Hi, our customers who build small assembly and handling cells keep asking for an electric rotary module that hangs under a gantry and turns a small gripper. It must turn endlessly, with two air channels at 6 bar and four signal lines (60 V, 1 A) carried through to the gripper. Plan for 400 a year. This is a premium product: precision comes before cost.

At the table we need 0.8 Nm continuous, 2.4 Nm peak and 600 rpm. Gripper and part together weigh up to 2 kg with 0.009 kg m² of inertia. They should make quarter turns in 0.3 s all shift long and stop within 0.02 degrees each time. The table face must take 150 N along the axis, 150 N sideways and 2.5 Nm of tilt, all together. Position must be known right after power-up, from SIL 2 feedback. The tool may swing free when power is off. The surroundings are dusty with some splashing, so IP54.

Space is tight: 160 mm along the axis, a body within 70 x 80 mm, 115 mm deep over the fixed connectors, which all sit on one face. Whatever turns stays inside a 110 mm circle. Keep it under 2 kg. The machine holds it by either side with four M5 screws on 40 x 30 mm and two 8 mm centring sleeves 35 mm apart. Grippers have four M5 screws on a 40 mm circle, a 25 mm centring spigot and a 5 mm pin. Air fittings are M5. The existing drive has a 530 V DC link, and its cables end in M17 for the motor and eight-pole M12 for the encoder; signals use four-pole M8.

# The design

**What the gripper asks of the axis**

A quarter turn in 0.3 s, half speeding up and half braking, needs 4 x 1.57 / 0.3² = 70 rad/s². With 0.009 kg m² that is 0.63 Nm. Without pauses it is also the effective torque, so the 0.8 Nm continuous rating has a real use. At 600 rpm, 0.8 Nm is 50 W.

The side load acts at the table face, and I take every height z from there. The front bearing's centre lands at z 37 and the rear one's at z 94.5. With 150 N sideways and 2.5 Nm of tilt, the rear bearing sees (150 x 37 + 2500) / 57.5 = 140 N and the front one 290 N, plus 150 N axially.

**No gears**

A planetary gearhead would allow a smaller motor, but usual backlash is several arcminutes, and 0.02 degrees is 1.2. A strain-wave gear has no backlash, but at 30:1 its input would turn at 18,000 rpm. I therefore put a torque motor straight on the table's shaft.

The body's width limits the stator. A 50 mm stator leaves 5 mm of wall in a 60 mm body. The bought stator is 50 x 33 x 40 mm and gives 1.05 Nm at 1.3 A and 3 Nm at 3.8 A. The rotor is 32.2 mm across, which leaves a 0.4 mm gap. I estimate that seals at 6 bar, bearings and brushes take 0.2 Nm. That leaves 0.85 Nm continuous and 2.8 Nm peak.

There is no brake, since the tool may swing free.

**Air close to the table, on a small diameter**

Endless turning rules out hoses. A rotary joint behind the motor would need long drillings through the shaft, so the joint sits in the front flange. Seal friction torque grows with the square of the diameter. Around the flange's 52 mm boss, the estimated 0.15 Nm of the air seals would become 0.15 x (52/20)² = 1.0 Nm, more than the motor has to spare. The seals therefore run in a 20 mm bore.

Three PTFE-faced seals in the shaft separate two ring grooves, each fed by an M5 inlet. Each channel runs through the shaft to a face port and a radial port of the table. The narrowest drilling is 2.5 mm. Leakage past the two outer seals leaves by a 2 mm drilling and a filter plug, so it does not build up at the bearing or the signal contacts.

**Signals on a flat disc**

A drum slip ring would stack its four tracks along the shaft and push the table further from the bearing. A flat disc in the back of the table surrounds the shaft instead, and its brushes stand beside the air joint. Its brass rings are hard-gold plated, 1.1 mm wide, with 0.5 mm between them. Two brushes ride on each ring, each rated 1 A.

The brushes are 8.6 mm high when free and have 7.8 mm of room, so they bend 0.8 mm and press with 0.025 N. I estimate the height tolerances at ±0.6 mm at worst, which still leaves 0.2 mm of bend. That is only 0.006 N, at which the contact has to be tested with 1 A.

**Bearings inside the winding heads**

Both bearing hubs are 32 mm across and reach inside the potted winding heads. They overlap them by 8 mm in front and 5.5 mm behind, which comes straight off the length.

In front, a double-row angular-contact bearing, 17 x 26 x 7 mm, fixes the table both ways. An M27 x 1 ring nut clamps its outer ring. Behind, a 17 x 26 x 5 mm ball bearing floats against a wave spring, so heat can lengthen the shaft. Its 140 N is well below the roughly 0.9 kN static rating usual for that size. The front one's ratings must be checked against its higher load before release.

One lock nut clamps both inner rings and the rotor carrier. The shaft is 42CrMo4. Its 11 mm neck sees 4.1 Nm of bending at its front end, or 32 MPa; doubled for the notch, 64 against roughly 300 MPa of fatigue strength. Motor torque leaves through a key in front of the neck. At 3 Nm the key presses with 3 / 0.0085 = 353 N on about 10.7 mm², or 33 MPa, about a tenth of C45's yield.

**Table joint**

The tool side is taken up by ports, spigot recess and gripper holes, so four M2.5 screws hold the table from inside, through the shaft's head. Side load and tilt make 4.2 Nm at this joint. With the axial pull, the worst screw sees 4.2 / 0.025 + 150 / 4, or about 210 N, against some 1.5 kN of preload. Friction there carries about 0.1 x 5.8 kN x 12.5 mm = 7 Nm of torque. A 30 mm pilot centres; a dowel in a radial slot only sets the angle.

**Making 400 a year**

Castings would need tooling and still need every seat machined, so the housings are milled from bar. Each critical pair is cut in one set-up: stator seat with both pilots, bearing seat with spigot. The motor housing is 7075-T6, shrunk on the stator. The front flange and encoder housing are 6061-T6. The flange's air bore is hard anodised and then lapped, because the seals run directly on it.

Table, shaft, carrier and nuts are turned. The carrier is C45, since it closes the magnetic circuit behind 14 bought NdFeB magnets. Cover, gaskets, insulators and the encoder bracket are cut from sheet.

**Keeping dust out and earth connected**

The table's skirt overlaps the flange's boss, with a light lip seal inside this labyrinth. Purge air can enter through an M3 port. O-rings close both housing joints, and a flat gasket lies under the rear cover.

Anodising insulates, so serrated washers bite into bare seats at all eight corner screws, at the earth lug and at the outside earth screw.

**Cables**

The motor leads go straight through the wall into an angled M17 connector, which keeps the depth down. The bought SIL 2 absolute multiturn encoder sits on the rear shaft end and is wired to the M12 plug in four twisted pairs. A 0.3 mm spring bracket stops its case from turning. The signal wires run in a channel of the flange to the M8 plug. On the table, a small connector lets the socket holder come off.

**Assembly and service**

1. Fit front bearing, ring nut and contact board to the flange.
2. Join table, shaft and slip-ring disc, and pass the shaft through the flange.
3. Add rotor, rear bearing and lock nut.
4. Lower the motor housing, with its stator, over the rotor on a guide; the magnets pull hard.
5. Fit the connectors, encoder housing, encoder, cover and socket holder.

The encoder is reached from the rear cover. Air seals and brushes need the table off, and so the whole module stripped. This is the price of screwing the table from inside, and it makes their renewal factory work.

**Check against the brief**

- 0.8 Nm continuous, 2.4 Nm peak: to be tested; 0.85 and 2.8 Nm expected. The continuous margin is thin and rests on estimated friction. Cooling must be worked out too: at 600 rpm, 31 W of copper loss and 13 W of friction heat the body.
- 600 rpm: to be tested. Back-voltage is about 1.05 / 1.3 x 62.8 / 3 = 17 V a phase, so the 530 V supply is no limit.
- Quarter turn in 0.3 s with the 2 kg tool: to be tested; it needs 0.63 Nm.
- 0.02 degrees: to be tested with the drive; the encoder's own error has to be got from its maker first.
- 150 N, 150 N and 2.5 Nm together: to be tested; shaft and table joint hold by the sums above, but bearing life is open.
- Two channels at 6 bar: provided; leakage and seal life to be tested.
- Four lines, 60 V, 1 A: provided; the life of rings and brushes is untested and is the weakest spot.
- IP54: to be tested.
- SIL 2 position at power-up: the encoder is rated for it, but the axis isn't shown to be. That the mounting can't slip must be calculated and tested, and the drive's safety function tested.
- Length 160 mm: met, 144 mm.
- Body 70 x 80 mm: met, 60 x 68 mm.
- Depth 115 mm over connectors: met, 104 mm.
- Turning circle 110 mm: met, 96 mm.
- Under 2 kg: met by estimate. I aimed at 1.55 kg, but the pieces add up to about 1.74 kg.
- Machine, gripper, air and cable interfaces: met in the sizes given, all fixed connectors on one face. Pin position, spigot height (the recess is 2 mm deep) and encoder protocol aren't given; the buyer has to be asked.
- 400 a year: the chosen processes need no large tools, but machine hours are still to be added up.
- Cost: not costed.

design.py (build123d, millimetres) builds the pieces and their assembly, and ends with product, the parts list, where each made piece names the folder of its shop programs. Its other words: bodies: what moves as one, the first standing still; joins: how the copies of a body hold; joints: a tree, each at 0 in the pose drawn; cables: drawn only; order: each copy with the way it comes from, and how far; show: about six seconds of the product at work; stands: false if it is held, hung or bolted down; mounted: what a wall, door or bench holds; bends: pressed aside as the other moves; carries: the load of its use; yearly: how many are made in a year; spec: the ratings, loads, sizes and flows of such a product; turn: leaves its place by turning; drives: what moves each axis; tools: tool points with their payload. Part 1 of 3:

FILE: design.py
"""Direct-drive rotary module, 0.8 Nm, with two air channels and four signal lines through its endless axis.

It hangs table down: the table face is z = 0, and the connector face looks along +x.
"""
import functools
import math
from typing import NamedTuple

from build123d import *


# ---------------------------------------------------------------- body
BACK_X, CONNECTOR_X, WIDTH, CORNER_R = -30, 38, 60, 3
SIDE_Y, MID_X = WIDTH / 2, (BACK_X + CONNECTOR_X) / 2
FLANGE_Z, FRONT_JOINT_Z, REAR_JOINT_Z, LENGTH = 20, 34, 102, 144
EDGE, BORE_EDGE, LEAD_IN, SEAL_LEAD_IN = 0.2, 0.3, 0.4, 0.8
PILOT_D, PILOT_DEPTH, SPIGOT_H, PILOT_PLAY = 52, 2, 1.8, 0.03
HUB_D = 32
CORD, RING_GROOVE_W, RING_GROOVE_DEPTH, RING_R = 1.5, 2, 1.15, 28
RING_LOBE, RING_LOBE_R = (28, 14), 6  # the front O-ring also encloses the signal wires
DOWEL_D, DOWEL_L, FRONT_DOWEL_X, REAR_DOWEL_X = 3, 6, 30, 33
DOWEL_TIGHT, DOWEL_FREE = DOWEL_D - 0.02, DOWEL_D + 0.02
FLANGE_SCREW_INSET, REAR_SCREW_INSET = 4.5, 5
MOUNT_Z, MOUNT_PITCH_X, MOUNT_PITCH_Z = 66, 40, 30
CENTRING_D, CENTRING_PITCH, CENTRING_DEPTH = 8, 35, 2.6  # for centring sleeves 8 x 5.35

# ---------------------------------------------------------------- front flange
LEDGE_Z, NOTCH_X, NOTCH_Y, NOTCH_R = 28, 10, 9.5, 4.5
PAD_Z, PAD_W = 18.5, 5
COLLAR_D, COLLAR_Z, BOSS_D, BOSS_Z = 54.6, 18.5, 52, 17.5
COLLAR_GROOVE_D, COLLAR_GROOVE_W = 53.6, 0.8
FRONT_HUB_Z = 46
AIR_BORE_D, AIR_RING_D, AIR_RING_W, AIR_DRILL_D = 20, 22, 2.6, 2.5
AIR_RINGS_Z = (23.3, 28.7)
INLETS = ((-10, 24), (10, 28))  # y, z; each feeds the ring of the same place in the list
PURGE_Z, PURGE_R = 26, 19
VENT_R, VENT_ANGLE, VENT_D, VENT_NOTCH_D = 12.8, 146, 2, 8  # leads out what leaks past the two outer air seals, and takes a deburring tool
VENT_HEAD_D, VENT_HEAD_H, VENT_PLUG_L, VENT_SEAT_D, VENT_SEAT_DEPTH = 5, 1.5, 5, 5.5, 1.7  # its filter plug tightens on the floor of a sunk seat
CARRIER_HOLE = (22, 26)
LIP_GROOVE_R, LIP_GROOVE_W, LIP_GROOVE_DEPTH, LIP_PRESS = 24.5, 1.5, 1.5, 0.25
WASHER_T, REAR_WASHER_T, PLUG_SEAL_T = 0.8, 0.5, 0.5
PLUG_GRIP = 0.04  # by which a small connector's plug is wider than its socket

# ---------------------------------------------------------------- bearings, shaft and rotor
BEARING_BORE, BEARING_D, INNER_RING_D, OUTER_RING_BORE, SEALED_RING_BORE = 17, 26, 19.9, 23, 20.35
FRONT_BEARING_Z, FRONT_BEARING_W, REAR_BEARING_Z, REAR_BEARING_W = 33.5, 7, 92, 5
SHAFT_SEAT_D, FRONT_SEAT_D = BEARING_BORE + 0.005, BEARING_D - 0.015  # k5, and N6, whose grip lasts 50 K and leaves the bearing its play; the rear outer ring floats in H6
RING_NUT_THREAD, RING_NUT_PITCH, RING_NUT_H, RING_NUT_BORE = 27, 1, 5.3, 23.2  # clamps the front outer ring on its shoulder
RING_NUT_NOSE_D, RING_NUT_NOSE_H, RING_NUT_SLOT_DEPTH, RING_NUT_CORE_D = 25.6, 1.7, 1.2, 26.1  # the bearing passes the core of the thread
SPRING_GAP = 1
SHAFT_HEAD_D, SHAFT_HEAD_Z, SHAFT_HEAD_T, SHAFT_SCREW_R = 30, 11.5, 3, 12.5
SHAFT_DOWEL_R, SHAFT_DOWEL_OUT = 12, 2  # the dowel is pressed into the table and shut in by the shaft's head
DOWEL_SLOT_L, DOWEL_SLOT_DEPTH = 3.8, SHAFT_DOWEL_OUT + 0.2  # a radial slot in the head: the pilot centres, the dowel only clocks
JOURNAL_D, SEAL_ROOT_D, SEAL_GROOVE_W, SEAL_W = 19.8, 16.8, 1.5, 1.2
SEALS_Z = (20.4, 26, 31.6)
NECK_D, NECK_Z = 11, (59, 85)
KEY_W, KEY_L, KEY_Z, KEY_SEAT, KEYWAY_TOP = 3, 12, 52.5, 1.8, 9.9  # DIN 6885 A 3 x 3
NUT_THREAD, NUT_D, NUT_H, NUT_SLOT_W, NUT_SLOT_DEPTH = 15, 19.8, 5.5, 3, 1.5
RELIEF_D, RELIEF_W, SHAFT_END_Z = 13.4, 2, 103.5
STACK_Z, STACK_L, STATOR_D, STATOR_BORE, SHOULDER_D = 47.5, 40, 50, 33, 49
STATOR_SEAT_D = STATOR_D - 0.09  # the housing is shrunk on; 70 K of running heat takes 0.04 of this back
SLOTS, TOOTH_W, SHOE_R, YOKE_R, SLOT_GAP = 12, 3.2, 17.2, 22.6, 2
COIL_T, COIL_END, LINER_T, SEPARATOR_T = 4, 5, 0.2, 0.38  # 85 turns of 0.4 mm wire a coil
HEAD_RING_R, HEAD_RING_H, POTTING_R, POTTING_H = (20.2, 22.8), 3, (16.6, 24.4), 9.5
SENSOR_R, SENSOR_SIZE, SENSOR_TEETH = 18.8, (2, 3, 1.6), (0, 2, 4)  # on one coil of each phase
POLES, FLAT_R, MAGNET_W = 14, 13.5, 5.9
ROTOR_D, SLEEVE_T, CARRIER_NOSE_D, CARRIER_COLLAR_T, RING_STEP = 32.2, 0.15, 22, 1, 0.5
SLEEVE_GAP = 0.1  # room for the glue under the magnets and under the sleeve
CARRIER_RELIEF_D, CARRIER_RELIEF_Z = 22.6, (59, 85)

# ---------------------------------------------------------------- encoder housing and encoder
REAR_HUB_Z, LIP_BORE_D, NUT_ROOM_D, NUT_ROOM_Z = 91.5, 20.6, 23.5, 100.5
WELL_Z, FLOOR_Z, ROOM_R, ROOM_X, ROOM_BACK_X, ROOM_Y, ROOM_CORNER_R = 104, 107.5, 24, 35.5, -27, 19, 4.2
BRACKET_T, BRACKET_BEND_R, BRACKET_R, BRACKET_Z, BRACKET_PAD_R = 0.3, 1.2, (14.4, 16.6), 114.5, 6
LEG_W, LEG_CORNER_R, LEG_HOLE_D, LEG_END = 8, 2, 2.7, 2.3  # each leg ends this far past its screw
CASE_LEG_X, CASE_SCREW_Z, FOOT_LEG_Y, FOOT_SCREW_Y = 18.5, 124, 17.4, 21.3  # the legs' inner faces, and their screws
ENCODER_D, ENCODER_NECK_D, ENCODER_Z, ENCODER_END_Z, ENCODER_PILOT_D, ENCODER_PILOT_L, ENCODER_SEAT_Z = 36, 28, 108, 138, 8, 4, 118
ENCODER_PLUG_Z, ENCODER_PLUG_X = 134.5, (11, 17)
COVER_T, COVER_GASKET_T, COVER_SQUEEZE, COVER_PLAY = 4, 0.5, 0.1, 0.25
COVER_SEAT_Z = LENGTH - COVER_T - COVER_GASKET_T + COVER_SQUEEZE
COVER_RIM, COVER_RIM_X, POST, POST_R, COVER_R = 1.5, 1, 10, 4.5, 3.2
COVER_SCREW_PITCH = (36, 48)
REAR_BORE_DEPTH = CENTRING_DEPTH + 4 + REAR_WASHER_T  # these bores centre a rear adapter plate, which longer corner screws then hold
GROOVE_W, GROOVE_DEPTH, GROOVE_PITCH, GROOVE_MARGIN, GROOVE_RUNOUT_R = 2.5, 0.5, 6, 3, 10

# ---------------------------------------------------------------- table and socket holder
TABLE_ANGLE = 13.5
TABLE_D, TABLE_H, SKIRT_D, LAND_Z = 55, 18, 52.6, 17
DISC_SEAT_D, DISC_SEAT_Z = (31.6, 45.8), 14  # inside it a rim keeps leakage off the tracks; outside it the lip seal runs on the land
RECESS_D, RECESS_DEPTH, TOOL_R, PIN_D, PIN_ANGLE = 25, 2, 20, 5, -45
PORT_R, PORT_SEAT_D, PORT_SEAT_DEPTH, PASSAGE_D = 6, 11, 0.6, 3
PORT_ANGLES = (45, -135)
RADIAL_ANGLES, RADIAL_Z, RADIAL_SEAT_R, RADIAL_SEAT_D = (45, -120), 7.8, 26.9, 10.5
PASSAGE_SEAT_D, PASSAGE_SEAT_DEPTH = 6.2, 0.75  # for O-rings 4 x 1
HOLDER_Z, HOLDER_H = 1.5, 12
HOLDER_MID_Z = HOLDER_Z + HOLDER_H / 2
HOLDER_CENTRE, HOLDER_R, HOLDER_X, HOLDER_END_Y, TONGUE_Y, TONGUE_R = (-11, 7.5), 34.5, (-41, 14), 18.5, 9, 1.6
HOLDER_SCREW_ANGLES, HOLDER_SCREW_SEAT_R, HOLDER_BORE_D = (104, 118), 32.5, 6
SOCKET_X = -34.5
WAY_ANGLE, WAY_R, WAY_D, WAY_FLOOR_Z = 137, 19.3, 6.6, 4  # the well in the table that takes the disc's socket and so clocks the disc
WIRE_POCKET, WIRE_POCKET_END = (8, 6.4), 44
HOLDER_GASKET, HOLDER_GASKET_R, HOLDER_GASKET_T, GASKET_SEAT_R, GASKET_PLAY = (12, 10.4), 3.2, 2, (26.4, 28), 0.2
LINK_D, LINK_L, LINK_NOSE_D, LINK_PLAY = 5, 8, 3.8, 0.2  # the plug under the holder, which reaches that socket through the rim

# ---------------------------------------------------------------- slip ring
DISC_D, DISC_BORE, DISC_T, INSULATOR_T = 45.5, 31.85, 1, 1  # the routed bore slips over the table's hard-anodised rim
DISC_Z = DISC_SEAT_Z + INSULATOR_T
TRACKS_R, TRACK_W, TRACK_T, TRACK_Z = (16.9, 18.5, 20.1, 21.7), 1.1, 0.6, DISC_Z + DISC_T
DISC_PAD_PITCH = 1.3
TRACK_POLES, HEADER_POLES, PAD_POLES = (3, 4, 1, 2), (1, 2, 4, 3), (4, 3, 2, 1)  # the M8 pole of each track, header pin and socket pad
CONTACT_R, CONTACT_W, CONTACT_ANGLES, CONTACT_FLOOR_Z = 18, 10, (-180, -90), 26
BOARD_T, BOARD_PLAY = 1.6, 0.2
BOARD_Z = CONTACT_FLOOR_Z - BOARD_T
BRUSH_ANGLES = ((-132, -138), (-129, -141))  # two brushes a track, pointing apart, staggered from track to track; their toes end short of the board's screws
BRUSH_WIRES, BRUSH_WIRE_D, BRUSH_RUN, BRUSH_SLOPE, BRUSH_TOE_R = 4, 0.15, 9, 30, 1.5
BRUSH_PRESS = 0.8  # the brushes' rated working deflection
BRUSH_FREE_H = BOARD_Z - TRACK_Z - TRACK_T + BRUSH_PRESS  # from the board to the unloaded toe
BRUSH_HOLE_D, TAIL_ROOM_R, TAIL_ROOM_W, TAIL_ROOM_DEPTH = 0.7, 19.2, 7.2, 1  # room over their soldered tails
HEADER_ANGLE, HEADER_PITCH, HEADER_H, PLUG_H = -113, 1.25, 4.2, 1.5
CHANNEL_R, CHANNEL_W, CHANNEL_Z, WINDOW_SPAN = 19.5, 5, 32.5, 9
RISER_X, RISER_D = 28.5, 6
WIRE_COVER_T, WIRE_COVER_PLAY = 1, 0.3

# ---------------------------------------------------------------- connector face
M8_AT, PLATE, PLATE_R, PLATE_T, PLATE_SINK, PLATE_SCREWS = (-14, 46), (19, 20), 2, 1.5, 0.5, (14.5, 16)
PLATE_X, PLATE_PLAY = CONNECTOR_X - PLATE_SINK - PLATE_T, 0.2
M8_ROOM_D, M8_ROOM_X, M8_RING_D, M8_RING_DEPTH = 11.8, 25.5, 14.4, 0.75
M8_HOLE_D, M8_UNDERCUT_D, M8_THREAD_L = 8.1, 6.5, 3  # behind the plug's hexagon
M17_AT, M17_FLANGE, M17_FLANGE_T, M17_SCREWS, M17_HOLE_D = (12.5, 45), 21.6, 2.3, 16.4, 12
M17_SWIVEL, M17_OFFSET, M17_MOUTH, M17_RING_Z = 11, 25, 36, 25
TERMINAL_D, TERMINAL_X, LEAD_HOLE_D, LEAD_HOLE_DROP = 13, 33, 5.5, 3.2  # the room under the M17 connector
LEAD_AT = (M17_AT[0], M17_AT[1] - LEAD_HOLE_DROP)
LEAD_SLOT_W, LEAD_SLOT_X, LEAD_SLOT_Z, LEAD_NOSE_X = 6, (16, 31), 45, 24.5  # open to the front; it takes the stator's leads and clocks it by their nose
LUG_RISE, LUG_T, LUG_WASHER_T, LUG_REACH, LUG_ANGLE = 3.4, 0.5, 0.4, 4.3, 202  # the earth lead's own screw
LUG_AT = (M17_AT[0], M17_AT[1] + LUG_RISE)
M12_AT, M12_SCREWS, M12_FLANGE_D, M12_FLANGE_W, M12_FLANGE_T = (-7, 125.5), 20, 26, 17.4, 6
M12_SLOT_W, M12_SLOT_DEPTH, M12_GASKET_T = 15, 0.8, 1  # the gasket seals plug and screws; the lands beside it take the clamp
EARTH_AT, EARTH_SEAT_D, EARTH_SEAT_DEPTH = (-19, 92), 11, 0.3

PITCH = {2: 0.4, 2.5: 0.45, 3: 0.5, 4: 0.7, 5: 0.8}
UP, DOWN, INWARD, OUTWARD = (0, 0, 1), (0, 0, -1), (-1, 0, 0), (1, 0, 0)
ON_BASE = (Align.CENTER, Align.CENTER, Align.MIN)


# ================================================================ holes
class Hole(NamedTuple):
    """A hole from the point `at` on a face. Depths are of the full diameter; mouth is that of its 90 degree countersink."""
    at: tuple
    along: tuple
    d: float
    depth: float
    mouth: float = 0
    tap: float = 0
    tap_depth: float = 0
    pitch: float = 0
    reamed: float = 0  # depth of the H7 part
    flat: bool = False

    @property
    def drill(self):
        return round(self.d - 0.2, 1) if self.reamed else self.d


POINT_ANGLE = 140
POINT = 0.5 / math.tan(math.radians(POINT_ANGLE / 2))  # a drill point's length for each mm of diameter


def tapped(at, along, size, thread, depth, mouth=None, pitch=None):
    pitch = pitch or PITCH[size]
    return Hole(at, along, round(size - pitch, 2), depth, size + 0.4 if mouth is None else mouth, size, thread, pitch)


def reamed(at, along, d, depth):
    return Hole(at, along, d, depth + 0.6, d + 0.6, reamed=depth)


def polar(r, angle, z=0.0):
    return (r * math.cos(math.radians(angle)), r * math.sin(math.radians(angle)), z)


def corners(inset):
    return [(x, y) for x in (BACK_X + inset, CONNECTOR_X - inset) for y in (inset - SIDE_Y, SIDE_Y - inset)]


def square(centre, across, high):
    return [(centre[0] + i * across / 2, centre[1] + j * high / 2) for i in (-1, 1) for j in (-1, 1)]


def turned(profile, mode=Mode.ADD, at=Plane.XY):
    """Revolves a profile of (radius, z) points about the plane's normal."""
    with BuildSketch(Plane(at.origin, at.x_dir, -at.y_dir)) as half:
        Polygon(*profile, align=None)
    revolve(half.sketch, Axis(at.origin, at.z_dir), mode=mode)


def cut(holes):
    for hole in holes:
        top, step = hole.tap or hole.d, hole.tap_depth or hole.reamed
        profile = [(0, 0), (hole.mouth / 2, 0), (top / 2, (hole.mouth - top) / 2)] if hole.mouth else [(0, 0), (top / 2, 0)]
        if step:
            profile += [(top / 2, step), (hole.drill / 2, step)]
        profile += [(hole.drill / 2, hole.depth), (0, hole.depth + (0 if hole.flat else POINT * hole.drill))]
        turned(profile, Mode.SUBTRACT, Plane(hole.at, z_dir=hole.along))


def prism(sketch, z0, z1, mode=Mode.ADD, at=Plane.XY):
    """Extrudes a sketch between two heights above the plane."""
    extrude(at.offset(z0) * sketch, z1 - z0, dir=at.z_dir, mode=mode)


def wall_plane(at, x=CONNECTOR_X):
    """On the connector face at (y, z), looking out."""
    return Plane((x, *at), (0, 1, 0), OUTWARD)


def rim_plane(angle, z, r=0):
    """Looking out from the table's axis."""
    return Plane(polar(r, angle, z), polar(1, angle + 90), polar(1, angle))


FLANGE_SCREWS, REAR_SCREWS = corners(FLANGE_SCREW_INSET), corners(REAR_SCREW_INSET)
CONTACT_SCREWS = [polar(CONTACT_R, a)[:2] for a in CONTACT_ANGLES]
BRUSH_POSTS = [[(r, a) for a in BRUSH_ANGLES[k % 2]] for k, r in enumerate(TRACKS_R)]
COVER_SCREWS = square((MID_X, 0), *COVER_SCREW_PITCH)
SHAFT_SCREWS = [polar(SHAFT_SCREW_R, a)[:2] for a in (0, 90, 180, 270)]
M12_SCREW_SPOTS = [(M12_AT[0], M12_AT[1] + s * M12_SCREWS / 2) for s in (1, -1)]
GROOVES_X = [MID_X + k * GROOVE_PITCH for k in (1, 0, -1)]
GROOVE_RUNOUT = math.sqrt(GROOVE_RUNOUT_R ** 2 - (GROOVE_RUNOUT_R - GROOVE_DEPTH) ** 2)
GROOVE_ENDS_Z = (REAR_JOINT_Z + GROOVE_MARGIN + GROOVE_RUNOUT, LENGTH - GROOVE_MARGIN - GROOVE_RUNOUT)
RING_NUT_Z, NUT_Z = FRONT_BEARING_Z + FRONT_BEARING_W, REAR_BEARING_Z + REAR_BEARING_W
SPIGOT_D, SHAFT_HEAD_TOP = PILOT_D - PILOT_PLAY, SHAFT_HEAD_Z + SHAFT_HEAD_T
SPIGOT_TOP, VENT_AT = FRONT_JOINT_Z + SPIGOT_H, polar(VENT_R, VENT_ANGLE)[:2]
SINK_M3 = 6.8  # countersink for ISO 10642 M3

MOTOR_FRONT_HOLES = [
    *(tapped((x, y, FRONT_JOINT_Z), UP, 5, 11, 13) for x, y in FLANGE_SCREWS),
    reamed((FRONT_DOWEL_X, 0, FRONT_JOINT_Z), UP, DOWEL_TIGHT, DOWEL_L / 2),
    Hole((RISER_X, M8_AT[0], FRONT_JOINT_Z), UP, RISER_D, M8_AT[1] - FRONT_JOINT_Z, RISER_D + 1)]
MOTOR_REAR_HOLES = [
    *(tapped((x, y, REAR_JOINT_Z), DOWN, 4, 11, 13) for x, y in REAR_SCREWS),
    reamed((REAR_DOWEL_X, 0, REAR_JOINT_Z), DOWN, DOWEL_TIGHT, DOWEL_L / 2)]
MOUNT_HOLES = {s: [tapped((x, s * SIDE_Y, z), (0, -s, 0), 5, 8, 10, 6.4) for x, z in square((0, MOUNT_Z), MOUNT_PITCH_X, MOUNT_PITCH_Z)] for s in (-1, 1)}
CENTRING_BORES = {s: [Hole((i * CENTRING_PITCH / 2, s * SIDE_Y, MOUNT_Z), (0, -s, 0), CENTRING_D, CENTRING_DEPTH, CENTRING_D + 0.4, flat=True) for i in (-1, 1)] for s in (-1, 1)}
MOTOR_WALL_BORES = [
    Hole((CONNECTOR_X, *EARTH_AT), INWARD, EARTH_SEAT_D, EARTH_SEAT_DEPTH, flat=True),
    Hole((CONNECTOR_X, *M17_AT), INWARD, TERMINAL_D, CONNECTOR_X - TERMINAL_X, TERMINAL_D + 2 * EDGE, flat=True),
    Hole((PLATE_X, *M8_AT), INWARD, M8_RING_D, M8_RING_DEPTH, flat=True),
    Hole((PLATE_X, *M8_AT), INWARD, M8_ROOM_D, PLATE_X - M8_ROOM_X, flat=True)]
MOTOR_WALL_HOLES = [
    tapped((CONNECTOR_X - EARTH_SEAT_DEPTH, *EARTH_AT), INWARD, 5, 9.5, 11.5),
    tapped((TERMINAL_X, *LUG_AT), INWARD, 3, 6, 7),
    Hole((TERMINAL_X, *LEAD_AT), INWARD, LEAD_HOLE_D, 5, LEAD_HOLE_D + 0.3),
    *(tapped((CONNECTOR_X, *p), INWARD, 2.5, 6.6, 7.8) for p in square(M17_AT, M17_SCREWS, M17_SCREWS)),
    *(tapped((PLATE_X, *p), INWARD, 2, 5.3, 6.3, 0) for p in square(M8_AT, *PLATE_SCREWS))]

FLANGE_REAR_HOLES = [
    *(Hole((x, y, FRONT_JOINT_Z), DOWN, 5.5, FRONT_JOINT_Z - LEDGE_Z + 0.5) for x, y in FLANGE_SCREWS),
    reamed((FRONT_DOWEL_X, 0, FRONT_JOINT_Z), DOWN, DOWEL_FREE, DOWEL_L / 2 + 0.5)]
RING_NUT_HOLE = tapped((0, 0, FRONT_HUB_Z), DOWN, RING_NUT_THREAD, 5, 6.5, pitch=RING_NUT_PITCH)._replace(d=RING_NUT_CORE_D, flat=True)
VENT_NOTCH = Hole(polar(BEARING_D / 2 - 0.1 - VENT_NOTCH_D / 2, VENT_ANGLE, FRONT_BEARING_Z), DOWN, VENT_NOTCH_D, RING_STEP, flat=True)
VENT_SEAT = Hole((BACK_X, VENT_AT[1], PURGE_Z), OUTWARD, VENT_SEAT_D, VENT_SEAT_DEPTH, flat=True)
VENT_PORT = tapped((BACK_X + VENT_SEAT_DEPTH, VENT_AT[1], PURGE_Z), OUTWARD, 3, 6, round(VENT_AT[0] - BACK_X - VENT_SEAT_DEPTH, 1))
FLANGE_FRONT_HOLES = [
    Hole((*VENT_AT, BOSS_Z), UP, VENT_D, FRONT_BEARING_Z - RING_STEP - BOSS_Z),  # it opens into the notch
    tapped((*CARRIER_HOLE, FLANGE_Z), UP, 2, 5, 6.5),
    Hole((PURGE_R, 0, BOSS_Z), UP, AIR_DRILL_D, PURGE_Z - BOSS_Z + 0.8),
    *(tapped((x, y, CONTACT_FLOOR_Z), UP, 2.5, 4.2, 5.2, 0) for x, y in CONTACT_SCREWS)]
FLANGE_WALL_HOLES = [
    *(tapped((CONNECTOR_X, *p), INWARD, 5, 6, 8) for p in INLETS),  # M5 air inlets
    *(Hole((CONNECTOR_X - 7, p[0], z), INWARD, AIR_DRILL_D, 26.5) for p, z in zip(INLETS, AIR_RINGS_Z)),
    tapped((CONNECTOR_X, 0, PURGE_Z), INWARD, 3, 6, CONNECTOR_X - PURGE_R + 0.8)]  # M3 purge port

SHIELD_HOLES = [
    *(Hole((x, y, REAR_JOINT_Z), UP, 4.5, LENGTH - REAR_JOINT_Z - REAR_BORE_DEPTH + 0.5) for x, y in REAR_SCREWS),
    reamed((REAR_DOWEL_X, 0, REAR_JOINT_Z), UP, DOWEL_FREE, DOWEL_L / 2 + 0.3),
    *(tapped((0, s * FOOT_SCREW_Y, REAR_JOINT_Z - SPIGOT_H), UP, 2.5, 8.5, 9.5, 0) for s in (1, -1))]
REAR_BORES = [Hole((x, y, LENGTH), DOWN, CENTRING_D, REAR_BORE_DEPTH, flat=True) for x, y in REAR_SCREWS]
COVER_SEAT_HOLES = [tapped((x, y, COVER_SEAT_Z), DOWN, 3, 6.8, 8.3) for x, y in COVER_SCREWS]
M12_WALL_HOLES = [Hole((CONNECTOR_X, *M12_AT), INWARD, 12.2, 3), *(Hole((CONNECTOR_X, *p), INWARD, 3.4, 3, SINK_M3) for p in M12_SCREW_SPOTS)]
M12_FLANGE_HOLES = [
    tapped((0, 0, M12_FLANGE_T - M12_SLOT_DEPTH), DOWN, 12, M12_FLANGE_T + 2, M12_FLANGE_T + 3.5, 0, 1),
    *(tapped((0, s * M12_SCREWS / 2, M12_FLANGE_T - M12_SLOT_DEPTH), DOWN, 3, M12_FLANGE_T + 1, M12_FLANGE_T + 2) for s in (1, -1))]
PLATE_HOLE = Hole((0, 0, PLATE_T), DOWN, M8_HOLE_D, PLATE_T + 1.1, M8_HOLE_D + 2 * EDGE, reamed=PLATE_T + 0.5)
COVER_HOLES = [Hole((x, y, COVER_T), DOWN, 3.4, COVER_T + 0.5, SINK_M3) for x, y in COVER_SCREWS]

PORT_Z = RECESS_DEPTH + PORT_SEAT_DEPTH
TABLE_FACE_BORES = [Hole(polar(PORT_R, a, RECESS_DEPTH), UP, PORT_SEAT_D, PORT_SEAT_DEPTH, flat=True) for a in PORT_ANGLES]
TABLE_FACE_HOLES = [
    *(tapped(polar(TOOL_R, a), UP, 5, 10, 11.6, 5.5) for a in (0, 90, 180, 270)),
    reamed(polar(TOOL_R, PIN_ANGLE), UP, PIN_D, 8),
    *(tapped(polar(PORT_R, a, PORT_Z), UP, 5, 4.8, 6.2, 6.4) for a in PORT_ANGLES)]  # M5 face ports
TABLE_BACK_BORES = [
    *(Hole(polar(PORT_R, a, SHAFT_HEAD_Z), DOWN, PASSAGE_SEAT_D, PASSAGE_SEAT_DEPTH, flat=True) for a in PORT_ANGLES),
    Hole(polar(WAY_R, WAY_ANGLE, DISC_SEAT_Z), DOWN, WAY_D, DISC_SEAT_Z - WAY_FLOOR_Z, flat=True)]
TABLE_BACK_HOLES = [
    *(tapped((x, y, SHAFT_HEAD_Z), DOWN, 2.5, 6, 7.2) for x, y in SHAFT_SCREWS),
    reamed(polar(SHAFT_DOWEL_R, PIN_ANGLE, SHAFT_HEAD_Z), DOWN, DOWEL_TIGHT, DOWEL_L - SHAFT_DOWEL_OUT),
    *(Hole(polar(PORT_R, a, SHAFT_HEAD_Z), DOWN, PASSAGE_D, 3.5) for a in PORT_ANGLES)]
RADIAL_SEATS = {a: Hole(polar(TABLE_D / 2, a, RADIAL_Z), polar(-1, a), RADIAL_SEAT_D, TABLE_D / 2 - RADIAL_SEAT_R, flat=True) for a in RADIAL_ANGLES}
RADIAL_PORTS = {a: [tapped(polar(RADIAL_SEAT_R, a, RADIAL_Z), polar(-1, a), 5, 6, 8),  # M5 radial ports
                    Hole(polar(RADIAL_SEAT_R - 7, a, RADIAL_Z), polar(-1, a), PASSAGE_D, RADIAL_SEAT_R - 7 - PORT_R)] for a in RADIAL_ANGLES}
LINK_HOLE = Hole(polar(GASKET_SEAT_R[0], WAY_ANGLE, HOLDER_MID_Z), polar(-1, WAY_ANGLE), LINK_D + 2 * LINK_PLAY, 6, LINK_D + 2 * (LINK_PLAY + EDGE))
TABLE_RIM_HOLES = [tapped(polar(TABLE_D / 2, a, HOLDER_MID_Z), polar(-1, a), 3, 8, 9.3, 0) for a in HOLDER_SCREW_ANGLES]

SHAFT_HEAD_HOLES = [
    *(Hole((x, y, SHAFT_HEAD_Z), UP, 2.7, SHAFT_HEAD_T + 0.3) for x, y in SHAFT_SCREWS),
    *(Hole(polar(PORT_R, a, SHAFT_HEAD_Z), UP, PASSAGE_D, z + 1.4 - SHAFT_HEAD_Z) for a, z in zip(PORT_ANGLES, AIR_RINGS_Z))]
SHAFT_CROSS_HOLES = [Hole(polar(JOURNAL_D / 2, a, z), polar(-1, a), AIR_DRILL_D, JOURNAL_D / 2 - PORT_R) for a, z in zip(PORT_ANGLES, AIR_RINGS_Z)]
ENCODER_PILOT_HOLE = Hole((0, 0, SHAFT_END_Z), DOWN, ENCODER_PILOT_D, ENCODER_PILOT_L, ENCODER_PILOT_D + 2 * LEAD_IN, flat=True)
ENCODER_THREAD_HOLE = tapped((0, 0, SHAFT_END_Z), DOWN, 4, 12, 14, 0)


def holder_rim(angle):
    """Distance from the axis to the holder's outer arc."""
    along = sum(c * w for c, w in zip(HOLDER_CENTRE, polar(1, angle)))
    return along + math.sqrt(HOLDER_R ** 2 - math.hypot(*HOLDER_CENTRE) ** 2 + along ** 2)


HOLDER_BORES = {a: Hole(polar(holder_rim(a) + 1.5, a, HOLDER_MID_Z), polar(-1, a), HOLDER_BORE_D, holder_rim(a) + 1.5 - HOLDER_SCREW_SEAT_R, flat=True) for a in HOLDER_SCREW_ANGLES}
HOLDER_SCREW_HOLES = {a: Hole(polar(HOLDER_SCREW_SEAT_R, a, HOLDER_MID_Z), polar(-1, a), 3.4, 5.6) for a in HOLDER_SCREW_ANGLES}
ACCESS_HOLE = tapped(polar(WIRE_POCKET_END, WAY_ANGLE, HOLDER_MID_Z), polar(1, WAY_ANGLE), 5, 6, 7.5, 0)  # for drawing the wires through
SOCKET_HOLE = tapped((SOCKET_X, HOLDER_END_Y, HOLDER_MID_Z), (0, 1, 0), 8, 5.8, 7.2, 0, 0.5)  # M8 x 0.5 of a panel socket
SOCKET_WIRE_HOLE = Hole((SOCKET_X, HOLDER_END_Y + 7, HOLDER_MID_Z), (0, 1, 0), 5, 2)  # opens it into the wire pocket


# ================================================================ outlines
def body_outline():
    with BuildSketch() as outline:
        with Locations((MID_X, 0)):
            RectangleRounded(CONNECTOR_X - BACK_X, WIDTH, CORNER_R)
    return outline.sketch


def front_ring_outline(grow=0.0):
    """The front O-ring's middle line: round the spigot, and out round both connector lobes."""
    big, small, (x, y) = RING_R + grow, RING_LOBE_R + grow, RING_LOBE
    touch = math.degrees(math.atan2(y, x) + math.acos((RING_R - RING_LOBE_R) / math.hypot(x, y)))
    on_lobe = lambda a, s: (x + polar(small, a)[0], s * (y + polar(small, a)[1]))
    with BuildSketch() as outline:
        with BuildLine():
            ThreePointArc(polar(big, touch)[:2], (-big, 0), polar(big, -touch)[:2])
            Line(on_lobe(0, 1), on_lobe(0, -1))
            for s in (1, -1):
                Line(polar(big, s * touch)[:2], on_lobe(touch, s))
                ThreePointArc(on_lobe(touch, s), on_lobe(touch / 2, s), on_lobe(0, s))
        make_face()
    return outline.sketch


def arc_slot(r, start, end, width):
    with BuildSketch() as slot:
        with BuildLine(mode=Mode.PRIVATE) as middle:
            CenterArc((0, 0), r, start, end - start)
        SlotArc(middle.edge(), width)
    return slot.sketch


def contact_pocket(play=0.0):
    return arc_slot(CONTACT_R, *CONTACT_ANGLES, CONTACT_W - 2 * play)


def tail_room():
    return arc_slot(TAIL_ROOM_R, BRUSH_ANGLES[1][1], BRUSH_ANGLES[1][0], TAIL_ROOM_W)


def header_window():
    return arc_slot(CHANNEL_R, HEADER_ANGLE - WINDOW_SPAN, HEADER_ANGLE + WINDOW_SPAN, CHANNEL_W)


CHANNEL_BEND = math.degrees(math.asin(M8_AT[0] / CHANNEL_R))


def wire_channel():
    bend_x = polar(CHANNEL_R, CHANNEL_BEND)[0]
    with BuildSketch() as channel:
        add(arc_slot(CHANNEL_R, HEADER_ANGLE, CHANNEL_BEND, CHANNEL_W))
        with Locations(((bend_x + RISER_X) / 2, M8_AT[0])):
            SlotCenterToCenter(RISER_X - bend_x, CHANNEL_W)
    return channel.sketch


def lead_slot():
    with BuildSketch() as slot:
        with Locations((sum(LEAD_SLOT_X) / 2, LEAD_AT[0])):
            SlotOverall(LEAD_SLOT_X[1] - LEAD_SLOT_X[0], LEAD_SLOT_W)
    return slot.sketch


def dowel_slot():
    with BuildSketch() as slot:
        with Locations(polar(SHAFT_DOWEL_R, PIN_ANGLE)):
            SlotOverall(DOWEL_SLOT_L, DOWEL_FREE, rotation=PIN_ANGLE)
    return slot.sketch


def corner_notches():
    with BuildSketch() as notches:
        with Locations(*corners(0)):
            RectangleRounded(2 * NOTCH_X, 2 * NOTCH_Y, NOTCH_R)
    return notches.sketch


def encoder_room():
    with BuildSketch() as room:
        Circle(ROOM_R)
        with Locations(((ROOM_BACK_X + ROOM_X) / 2, 0)):
            RectangleRounded(ROOM_X - ROOM_BACK_X, 2 * ROOM_Y, ROOM_CORNER_R)
    return room.sketch


def encoder_well():
    """Room under the encoder's bracket, with a pad left for each of its feet."""
    with BuildSketch() as well:
        Circle(ROOM_R)
        with Locations(*((0, s * ROOM_R) for s in (1, -1))):
            Circle(BRACKET_PAD_R, mode=Mode.SUBTRACT)
        fillet([v for v in well.vertices() if abs(v.X) > 1 and abs(v.Y) > ROOM_R - 2], ROOM_CORNER_R)
    return well.sketch


def cover_outline(play=0.0):
    x0, x1, y = BACK_X + COVER_RIM + play, CONNECTOR_X - COVER_RIM_X - play, SIDE_Y - COVER_RIM - play
    with BuildSketch() as outline:
        with Locations(((x0 + x1) / 2, 0)):
            Rectangle(x1 - x0, 2 * y)
        with Locations(*corners(0)):
            RectangleRounded(2 * (POST + play), 2 * (POST + play), POST_R + play, mode=Mode.SUBTRACT)
        fillet([v for v in outline.vertices() if min(v.X - x0, x1 - v.X, y - abs(v.Y)) < 0.01], COVER_R - play)
    return outline.sketch


def holder_outline():
    with BuildSketch() as outline:
        Polygon((HOLDER_X[0], HOLDER_END_Y), (-TABLE_D / 2, HOLDER_END_Y), (-TABLE_D / 2, TONGUE_Y),
                (HOLDER_X[1], TONGUE_Y), (HOLDER_X[1], 2 * HOLDER_R), (HOLDER_X[0], 2 * HOLDER_R), align=None)
        fillet(outline.vertices().sort_by_distance((-TABLE_D / 2, HOLDER_END_Y, 0))[0], TONGUE_R)
        with Locations(HOLDER_CENTRE):
            Circle(HOLDER_R, mode=Mode.INTERSECT)
        Circle(TABLE_D / 2, mode=Mode.SUBTRACT)
    return outline.sketch


def stadium(size):
    with BuildSketch() as outline:
        SlotOverall(*size)
    return outline.sketch


def holder_gasket_outline(grow=0.0):
    with BuildSketch() as outline:
        RectangleRounded(HOLDER_GASKET[0] + 2 * grow, HOLDER_GASKET[1] + 2 * grow, HOLDER_GASKET_R + grow)
    return outline.sketch


def plate_outline(grow=0.0):
    with BuildSketch() as outline:
        RectangleRounded(PLATE[0] + 2 * grow, PLATE[1] + 2 * grow, PLATE_R + grow)
    return outline.sketch


def plate_blank(hole_d):
    with BuildSketch() as blank:
        add(plate_outline())
        Circle(hole_d / 2, mode=Mode.SUBTRACT)
        with GridLocations(*PLATE_SCREWS, 2, 2):
            Circle(1.15, mode=Mode.SUBTRACT)
    return blank.sketch


def contact_board_outline():
    with BuildSketch() as outline:
        add(contact_pocket(BOARD_PLAY))
        with Locations(*CONTACT_SCREWS):
            Circle(1.35, mode=Mode.SUBTRACT)
    return outline.sketch


def bent_strip(*points):
    """The section of a leg of the encoder's bracket, from the corners of its middle line."""
    with BuildSketch() as section:
        with BuildLine():
            FilletPolyline(*points, radius=BRACKET_BEND_R + BRACKET_T / 2)
        trace(line_width=BRACKET_T)
    return section.sketch


def tooth_sector():
    """One tooth's share of the stator, up to the separators in the middle of its two slots."""
    half = math.pi / SLOTS
    apex = SEPARATOR_T / 2 / math.sin(half)
    with BuildSketch() as sector:
        Polygon((apex, 0), *((apex + STATOR_D / 2, s * STATOR_D / 2 * math.tan(half)) for s in (-1, 1)), align=None)
    return sector.sketch


def m12_flange_outline():
    with BuildSketch() as outline:
        Circle(M12_FLANGE_D / 2)
        Rectangle(M12_FLANGE_W, M12_FLANGE_D + 2, mode=Mode.INTERSECT)  # flats clear the room's milled corner
    return outline.sketch


def magnet_seats():
    with BuildSketch() as outline:
        RegularPolygon(FLAT_R, POLES, major_radius=False, rotation=180 / POLES)
    return outline.sketch


def ring(r0, r1, z0, z1):
    return [(r0, z0), (r1, z0), (r1, z1), (r0, z1)]


# ================================================================ housings
@functools.cache
def make_motor_housing():
    z0, z1, pilot, seat = FRONT_JOINT_Z, REAR_JOINT_Z, PILOT_D / 2, STATOR_SEAT_D / 2
    with BuildPart() as housing:
        prism(body_outline(), z0, z1)
        chamfer(housing.edges().filter_by(Plane.XY), EDGE)
        turned([(0, z0), (pilot + EDGE, z0), (pilot, z0 + EDGE), (pilot, z0 + PILOT_DEPTH), (seat + LEAD_IN, z0 + PILOT_DEPTH),
                (seat, z0 + PILOT_DEPTH + LEAD_IN), (seat, STACK_Z + STACK_L), (SHOULDER_D / 2, STACK_Z + STACK_L),
                (SHOULDER_D / 2, z1 - PILOT_DEPTH), (pilot, z1 - PILOT_DEPTH), (pilot, z1 - EDGE), (pilot + EDGE, z1), (0, z1)], Mode.SUBTRACT)
        prism(plate_outline(PLATE_PLAY), 0, CONNECTOR_X - PLATE_X, Mode.SUBTRACT, wall_plane(M8_AT, PLATE_X))
        prism(lead_slot(), z0, LEAD_SLOT_Z, Mode.SUBTRACT)
        cut(MOTOR_FRONT_HOLES + MOTOR_REAR_HOLES + MOTOR_WALL_BORES + MOTOR_WALL_HOLES)
        for side in (-1, 1):
            cut(MOUNT_HOLES[side] + CENTRING_BORES[side])
    return housing.part


@functools.cache
def make_encoder_housing():
    z0, spigot_z, seat = REAR_JOINT_Z, REAR_JOINT_Z - SPIGOT_H, BEARING_D / 2
    with BuildPart() as housing:
        prism(body_outline(), z0, LENGTH)
        chamfer(housing.edges().filter_by(Plane.XY), EDGE)
        turned([(0, REAR_HUB_Z), (HUB_D / 2 - LEAD_IN, REAR_HUB_Z), (HUB_D / 2, REAR_HUB_Z + LEAD_IN), (HUB_D / 2, spigot_z),
                (SPIGOT_D / 2 - LEAD_IN, spigot_z), (SPIGOT_D / 2, spigot_z + LEAD_IN), (SPIGOT_D / 2, z0), (0, z0)])
        turned([(0, REAR_HUB_Z), (seat + LEAD_IN, REAR_HUB_Z), (seat, REAR_HUB_Z + LEAD_IN), (seat, NUT_Z + SPRING_GAP), (LIP_BORE_D / 2, NUT_Z + SPRING_GAP),
                (LIP_BORE_D / 2, NUT_ROOM_Z), (NUT_ROOM_D / 2, NUT_ROOM_Z), (NUT_ROOM_D / 2, WELL_Z), (0, WELL_Z)], Mode.SUBTRACT)
        turned(ring(RING_R - RING_GROOVE_W / 2, RING_R + RING_GROOVE_W / 2, z0, z0 + RING_GROOVE_DEPTH), Mode.SUBTRACT)
        prism(encoder_well(), WELL_Z, FLOOR_Z, Mode.SUBTRACT)
        prism(encoder_room(), FLOOR_Z, COVER_SEAT_Z, Mode.SUBTRACT)
        prism(cover_outline(), COVER_SEAT_Z, LENGTH, Mode.SUBTRACT)
        for x in GROOVES_X:
            with BuildSketch(Plane.YZ.offset(x)):
                with Locations(*((s * (SIDE_Y - GROOVE_DEPTH + GROOVE_RUNOUT_R), sum(GROOVE_ENDS_Z) / 2) for s in (1, -1))):
                    SlotCenterToCenter(GROOVE_ENDS_Z[1] - GROOVE_ENDS_Z[0], 2 * GROOVE_RUNOUT_R, rotation=90)
            extrude(amount=GROOVE_W / 2, both=True, mode=Mode.SUBTRACT)
        cut(SHIELD_HOLES + REAR_BORES + COVER_SEAT_HOLES + M12_WALL_HOLES)
    return housing.part

@functools.cache
def make_front_flange():
    """The air seals run on its bore, which is hard anodised and then lapped."""
    z1, spigot_z, seat, bore = FRONT_JOINT_Z, SPIGOT_TOP, FRONT_SEAT_D / 2, AIR_BORE_D / 2
    pad_y, pad_h, seat_top = SIDE_Y - NOTCH_Y, FLANGE_Z - PAD_Z, FRONT_HUB_Z - RING_NUT_HOLE.depth
    with BuildPart() as flange:
        prism(body_outline(), FLANGE_Z, z1)
        chamfer(flange.edges().group_by(Axis.Z)[-1], EDGE)
        with BuildSketch(Plane.YZ.offset(CONNECTOR_X)):
            Polygon((-pad_y, FLANGE_Z), (pad_h - pad_y, PAD_Z), (pad_y - pad_h, PAD_Z), (pad_y, FLANGE_Z), align=None)
        extrude(amount=PAD_W, dir=INWARD)
        prism(corner_notches(), PAD_Z, LEDGE_Z, Mode.SUBTRACT)
        turned([(0, BOSS_Z), (BOSS_D / 2, BOSS_Z), (BOSS_D / 2, COLLAR_Z), (COLLAR_D / 2, COLLAR_Z), (COLLAR_D / 2, FLANGE_Z), (0, FLANGE_Z)])
        turned(ring(COLLAR_GROOVE_D / 2, COLLAR_D / 2 + 1, FLANGE_Z - COLLAR_GROOVE_W, FLANGE_Z), Mode.SUBTRACT)
        turned([(0, z1), (SPIGOT_D / 2, z1), (SPIGOT_D / 2, spigot_z - LEAD_IN), (SPIGOT_D / 2 - LEAD_IN, spigot_z), (HUB_D / 2, spigot_z),
                (HUB_D / 2, FRONT_HUB_Z - LEAD_IN), (HUB_D / 2 - LEAD_IN, FRONT_HUB_Z), (0, FRONT_HUB_Z)])
        turned([(0, BOSS_Z), (bore + SEAL_LEAD_IN, BOSS_Z), (bore, BOSS_Z + SEAL_LEAD_IN), (bore, FRONT_BEARING_Z - RING_STEP), (OUTER_RING_BORE / 2, FRONT_BEARING_Z - RING_STEP),
                (OUTER_RING_BORE / 2, FRONT_BEARING_Z), (seat, FRONT_BEARING_Z), (seat, seat_top), (0, seat_top)], Mode.SUBTRACT)
        for z in AIR_RINGS_Z:
            low, high = z - AIR_RING_W / 2, z + AIR_RING_W / 2  # the edge that the seals climb has a lead-in
            turned([(0, low), (AIR_RING_D / 2, low), (AIR_RING_D / 2, high), (bore + LEAD_IN, high), (bore, high + LEAD_IN), (0, high + LEAD_IN)], Mode.SUBTRACT)
        turned(ring(LIP_GROOVE_R - LIP_GROOVE_W / 2, LIP_GROOVE_R + LIP_GROOVE_W / 2, BOSS_Z, BOSS_Z + LIP_GROOVE_DEPTH), Mode.SUBTRACT)
        prism(front_ring_outline(RING_GROOVE_W / 2) - front_ring_outline(-RING_GROOVE_W / 2), z1 - RING_GROOVE_DEPTH, z1, Mode.SUBTRACT)
        prism(contact_pocket(), BOSS_Z, CONTACT_FLOOR_Z, Mode.SUBTRACT)
        prism(tail_room(), CONTACT_FLOOR_Z, CONTACT_FLOOR_Z + TAIL_ROOM_DEPTH, Mode.SUBTRACT)
        prism(wire_channel(), CHANNEL_Z, spigot_z, Mode.SUBTRACT)
        prism(header_window(), CONTACT_FLOOR_Z, spigot_z, Mode.SUBTRACT)
        cut([RING_NUT_HOLE, VENT_NOTCH, VENT_SEAT, VENT_PORT] + FLANGE_REAR_HOLES + FLANGE_FRONT_HOLES + FLANGE_WALL_HOLES)
    return flange.part


@functools.cache
def make_ring_nut():
    """Only its nose touches the bearing, on the outer ring."""
    bore, nose, r = RING_NUT_BORE / 2, RING_NUT_NOSE_D / 2, RING_NUT_THREAD / 2
    with BuildPart() as nut:
        turned([(bore, 0), (nose, 0), (nose, RING_NUT_NOSE_H), (r, RING_NUT_NOSE_H + r - nose), (r, RING_NUT_H), (bore, RING_NUT_H)])
        with Locations((0, 0, RING_NUT_H)):
            Box(RING_NUT_THREAD + 2, NUT_SLOT_W, 2 * RING_NUT_SLOT_DEPTH, mode=Mode.SUBTRACT)
    return nut.part


@functools.cache
def make_wire_cover():
    """Shuts the signal wires' channel: with the stator's potting, it is the second insulation between them and the winding."""
    with BuildPart() as cover:
        turned(ring(HUB_D / 2 + WIRE_COVER_PLAY, STATOR_D / 2 - WIRE_COVER_PLAY, 0, WIRE_COVER_T))
    return cover.part


@functools.cache
def make_rear_cover():
    with BuildPart() as cover:
        prism(cover_outline(COVER_PLAY), 0, COVER_T)
        cut(COVER_HOLES)
    return cover.part


@functools.cache
def make_cover_gasket():
    with BuildPart() as gasket:
        with BuildSketch():
            add(cover_outline(COVER_PLAY))
            with Locations(*COVER_SCREWS):
                Circle(1.7, mode=Mode.SUBTRACT)
        extrude(amount=COVER_GASKET_T)
    return gasket.part


@functools.cache
def make_plug_plate():
    with BuildPart() as plate:
        prism(plate_blank(PLATE_HOLE.drill), 0, PLATE_T)
        cut([PLATE_HOLE])
    return plate.part


@functools.cache
def make_m12_flange():
    with BuildPart() as flange:
        prism(m12_flange_outline(), 0, M12_FLANGE_T)
        chamfer(flange.edges().group_by(Axis.Z)[-1], LEAD_IN)
        with Locations((0, 0, M12_FLANGE_T)):
            Box(M12_SLOT_W, M12_FLANGE_D + 2, 2 * M12_SLOT_DEPTH, mode=Mode.SUBTRACT)
        cut(M12_FLANGE_HOLES)
    return flange.part


@functools.cache
def make_m12_gasket():
    with BuildPart() as gasket:
        with BuildSketch():
            Circle(M12_FLANGE_D / 2)
            Rectangle(M12_SLOT_W - 2 * GASKET_PLAY, M12_FLANGE_D + 2, mode=Mode.INTERSECT)
            Circle(6.1, mode=Mode.SUBTRACT)
            with PolarLocations(M12_SCREWS / 2, 2, 90):
                Circle(1.7, mode=Mode.SUBTRACT)
        extrude(amount=M12_GASKET_T)
    return gasket.part


@functools.cache
def make_encoder_bracket():
    """A spring ring, stiff in torsion and soft every other way: two legs rise to the encoder and give along x, two stand on the shield and give along y."""
    half, top, foot = BRACKET_T / 2, CASE_SCREW_Z + LEG_END - BRACKET_Z, FLOOR_Z - BRACKET_Z
    x, y, root, toe = CASE_LEG_X + half, FOOT_LEG_Y + half, BRACKET_R[0] - 1, FOOT_SCREW_Y + LEG_END
    with BuildPart() as bracket:
        with BuildSketch():
            Circle(BRACKET_R[1])
            Rectangle(LEG_W, 2 * BRACKET_R[1], mode=Mode.SUBTRACT)
        extrude(amount=BRACKET_T)
        for s in (1, -1):
            prism(bent_strip((s * root, half), (s * x, half), (s * x, top)), -LEG_W / 2, LEG_W / 2, at=Plane.XZ)
            prism(bent_strip((s * root, half), (s * y, half), (s * y, foot + half), (s * toe, foot + half)), -LEG_W / 2, LEG_W / 2, at=Plane.YZ)
        turned(ring(0, BRACKET_R[0], -1, 1), Mode.SUBTRACT)
        fillet([*bracket.edges().filter_by(Axis.X).group_by(Axis.Z)[-1], *(e for e in bracket.edges().filter_by(Axis.Z) if abs(e.center().Y) > FOOT_SCREW_Y)], LEG_CORNER_R)
        for s in (1, -1):
            cut([Hole((s * CASE_LEG_X, 0, CASE_SCREW_Z - BRACKET_Z), (s, 0, 0), LEG_HOLE_D, BRACKET_T, flat=True), Hole((0, s * FOOT_SCREW_Y, foot), UP, LEG_HOLE_D, BRACKET_T, flat=True)])
    return bracket.part


# ================================================================ turning pieces
TABLE_BACK_PROFILE = [(SKIRT_D / 2 + EDGE, TABLE_H), (SKIRT_D / 2, TABLE_H - EDGE), (SKIRT_D / 2, LAND_Z), (SHAFT_HEAD_D / 2 + BORE_EDGE, LAND_Z),
                      (SHAFT_HEAD_D / 2, LAND_Z - BORE_EDGE), (SHAFT_HEAD_D / 2, SHAFT_HEAD_Z)]
TABLE_RECESS_PROFILE = [(RECESS_D / 2 + EDGE, 0), (RECESS_D / 2, EDGE), (RECESS_D / 2, RECESS_DEPTH)]


@functools.cache
def make_table():
    r = TABLE_D / 2
    with BuildPart() as table:
        turned([(0, RECESS_DEPTH), *TABLE_RECESS_PROFILE[::-1], (r - EDGE, 0), (r, EDGE), (r, TABLE_H - EDGE), (r - EDGE, TABLE_H), *TABLE_BACK_PROFILE, (0, SHAFT_HEAD_Z)])
        turned(ring(DISC_SEAT_D[0] / 2, DISC_SEAT_D[1] / 2, DISC_SEAT_Z, LAND_Z), Mode.SUBTRACT)
        prism(holder_gasket_outline(GASKET_PLAY), GASKET_SEAT_R[0], r + 1, Mode.SUBTRACT, rim_plane(WAY_ANGLE, HOLDER_MID_Z))
        cut(TABLE_FACE_BORES + TABLE_FACE_HOLES + TABLE_BACK_BORES + TABLE_BACK_HOLES + TABLE_RIM_HOLES + [LINK_HOLE])
        for angle in RADIAL_ANGLES:
            cut([RADIAL_SEATS[angle], *RADIAL_PORTS[angle]])
    return table.part


@functools.cache
def make_socket_holder():
    way = rim_plane(WAY_ANGLE, HOLDER_MID_Z)
    with BuildPart() as holder:
        prism(holder_outline(), HOLDER_Z, HOLDER_Z + HOLDER_H)
        prism(holder_gasket_outline(GASKET_PLAY), GASKET_SEAT_R[0] - 1, GASKET_SEAT_R[1], Mode.SUBTRACT, way)
        prism(stadium(WIRE_POCKET), GASKET_SEAT_R[1], WIRE_POCKET_END, Mode.SUBTRACT, way)
        cut([*HOLDER_BORES.values(), *HOLDER_SCREW_HOLES.values(), ACCESS_HOLE, SOCKET_HOLE, SOCKET_WIRE_HOLE])
    return holder.part


@functools.cache
def make_holder_gasket():
    with BuildPart() as gasket:
        with BuildSketch():
            add(holder_gasket_outline())
            SlotOverall(*WIRE_POCKET, mode=Mode.SUBTRACT)
        extrude(amount=HOLDER_GASKET_T)
    return gasket.part


SEAT_R, RELIEF_Z, NECK_TAPER = SHAFT_SEAT_D / 2, NUT_Z - 0.3, 6
SHAFT_PROFILE = [  # from the encoder end to the head
    (NUT_THREAD / 2 - 0.7, SHAFT_END_Z), (NUT_THREAD / 2, SHAFT_END_Z - 0.7), (NUT_THREAD / 2, RELIEF_Z),
    (SEAT_R - LEAD_IN, RELIEF_Z), (SEAT_R, RELIEF_Z - LEAD_IN), (SEAT_R, FRONT_BEARING_Z),
    (JOURNAL_D / 2 - EDGE, FRONT_BEARING_Z), (JOURNAL_D / 2, FRONT_BEARING_Z - EDGE), (JOURNAL_D / 2, SHAFT_HEAD_TOP),
    ((SHAFT_HEAD_D - PILOT_PLAY) / 2, SHAFT_HEAD_TOP), ((SHAFT_HEAD_D - PILOT_PLAY) / 2, SHAFT_HEAD_Z + LEAD_IN)]
NECK_PROFILE = [(SEAT_R, NECK_Z[1]), (NECK_D / 2, NECK_Z[1] - NECK_TAPER), (NECK_D / 2, NECK_Z[0] + NECK_TAPER), (SEAT_R, NECK_Z[0])]


@functools.cache
def make_shaft():
    with BuildPart() as shaft:
        turned([(0, SHAFT_END_Z), *SHAFT_PROFILE, (SHAFT_PROFILE[-1][0] - LEAD_IN, SHAFT_HEAD_Z), (0, SHAFT_HEAD_Z)])
        turned([*NECK_PROFILE, (SEAT_R + 1, NECK_Z[0]), (SEAT_R + 1, NECK_Z[1])], Mode.SUBTRACT)
        turned(ring(RELIEF_D / 2, SEAT_R, RELIEF_Z, RELIEF_Z + RELIEF_W), Mode.SUBTRACT)
        for z in SEALS_Z:
            turned(ring(SEAL_ROOT_D / 2, JOURNAL_D, z - SEAL_GROOVE_W / 2, z + SEAL_GROOVE_W / 2), Mode.SUBTRACT)
        prism(stadium((KEY_L, KEY_W)), SEAT_R - KEY_SEAT, SEAT_R + 1, Mode.SUBTRACT, Plane((0, 0, KEY_Z), UP, OUTWARD))
        prism(dowel_slot(), SHAFT_HEAD_Z, SHAFT_HEAD_Z + DOWEL_SLOT_DEPTH, Mode.SUBTRACT)
        chamfer(shaft.faces().sort_by(Axis.Z)[0].inner_wires()[0].edges(), BORE_EDGE)
        cut(SHAFT_HEAD_HOLES + SHAFT_CROSS_HOLES + [ENCODER_PILOT_HOLE, ENCODER_THREAD_HOLE])
    return shaft.part


CARRIER_BORE = BEARING_BORE + 0.03  # slides over the bearings' seats


def carrier_profile(body_d):
    """The rotor carrier's outside from rear to front; only the steps at its ends touch the bearings' inner rings."""
    step, nose, collar_z = JOURNAL_D / 2, CARRIER_NOSE_D / 2, STACK_Z - CARRIER_COLLAR_T
    return [(step, REAR_BEARING_Z), (step, REAR_BEARING_Z - RING_STEP), (nose, REAR_BEARING_Z - RING_STEP), (nose, STACK_Z + STACK_L),
            (body_d / 2, STACK_Z + STACK_L), (body_d / 2, STACK_Z), (ROTOR_D / 2, STACK_Z), (ROTOR_D / 2, collar_z),
            (nose, collar_z), (nose, RING_NUT_Z + RING_STEP), (step, RING_NUT_Z + RING_STEP), (step, RING_NUT_Z)]


@functools.cache
def make_rotor_carrier():
    bore = CARRIER_BORE / 2
    with BuildPart() as carrier:
        turned([*carrier_profile(2 * FLAT_R - 1), (bore + BORE_EDGE, RING_NUT_Z), (bore, RING_NUT_Z + BORE_EDGE), (bore, REAR_BEARING_Z - BORE_EDGE), (bore + BORE_EDGE, REAR_BEARING_Z)])
        with BuildSketch(Plane.XY.offset(STACK_Z)):
            add(magnet_seats())
            Circle(CARRIER_NOSE_D / 2, mode=Mode.SUBTRACT)
        extrude(amount=STACK_L)
        turned(ring(0, CARRIER_RELIEF_D / 2, *CARRIER_RELIEF_Z), Mode.SUBTRACT)
        with BuildSketch(Plane.XY.offset(RING_NUT_Z)):
            Rectangle(KEYWAY_TOP, KEY_W, align=(Align.MIN, Align.CENTER))
        extrude(amount=REAR_BEARING_Z - RING_NUT_Z, mode=Mode.SUBTRACT)
    return carrier.part


@functools.cache
def make_lock_nut():
    with BuildPart() as nut:
        turned([(NUT_THREAD / 2, 0), (NUT_D / 2, 0), (NUT_D / 2, NUT_H - LEAD_IN), (NUT_D / 2 - LEAD_IN, NUT_H), (NUT_THREAD / 2, NUT_H)])
        with Locations((0, 0, NUT_H)):
            Box(NUT_D + 2, NUT_SLOT_W, 2 * NUT_SLOT_DEPTH, mode=Mode.SUBTRACT)
    return nut.part


@functools.cache
def make_slip_ring_disc():
    with BuildPart() as disc:
        with BuildSketch():
            Circle(DISC_D / 2)
            Circle(DISC_BORE / 2, mode=Mode.SUBTRACT)
        extrude(amount=DISC_T)
    return disc.part


@functools.cache
def make_track_ring(k):
    """Solid brass under hard gold, soldered on the disc; k counts from the inside."""
    with BuildPart() as track:
        turned(ring(TRACKS_R[k] - TRACK_W / 2, TRACKS_R[k] + TRACK_W / 2, 0, TRACK_T))
    return track.part


@functools.cache
def make_disc_insulator():
    with BuildPart() as insulator:
        with BuildSketch():
            Circle(DISC_D / 2)
            Circle(DISC_BORE / 2 + 0.1, mode=Mode.SUBTRACT)
            with Locations(Rot(0, 0, WAY_ANGLE) * Pos(WAY_R, 0)):
                Rectangle(2 * WAY_D, WAY_D + LINK_PLAY, mode=Mode.SUBTRACT)
        extrude(amount=INSULATOR_T)
    return insulator.part


@functools.cache
def make_contact_board():
    with BuildPart() as board:
        with BuildSketch():
            add(contact_board_outline())
            with Locations(*(polar(r, a)[:2] for track in BRUSH_POSTS for r, a in track)):
                Circle(BRUSH_HOLE_D / 2, mode=Mode.SUBTRACT)
        extrude(amount=BOARD_T)
    return board.part


# ================================================================ bought: motor
TEETH = [Rot(0, 0, 360 / SLOTS * k) * Pos(0, 0, STACK_Z + STACK_L / 2) for k in range(SLOTS)]
COIL_L, TOOTH_CAP = STACK_L + 2 * COIL_END, COIL_END - COIL_T
HEADS_Z = (STACK_Z - COIL_END - HEAD_RING_H, STACK_Z + STACK_L + COIL_END)
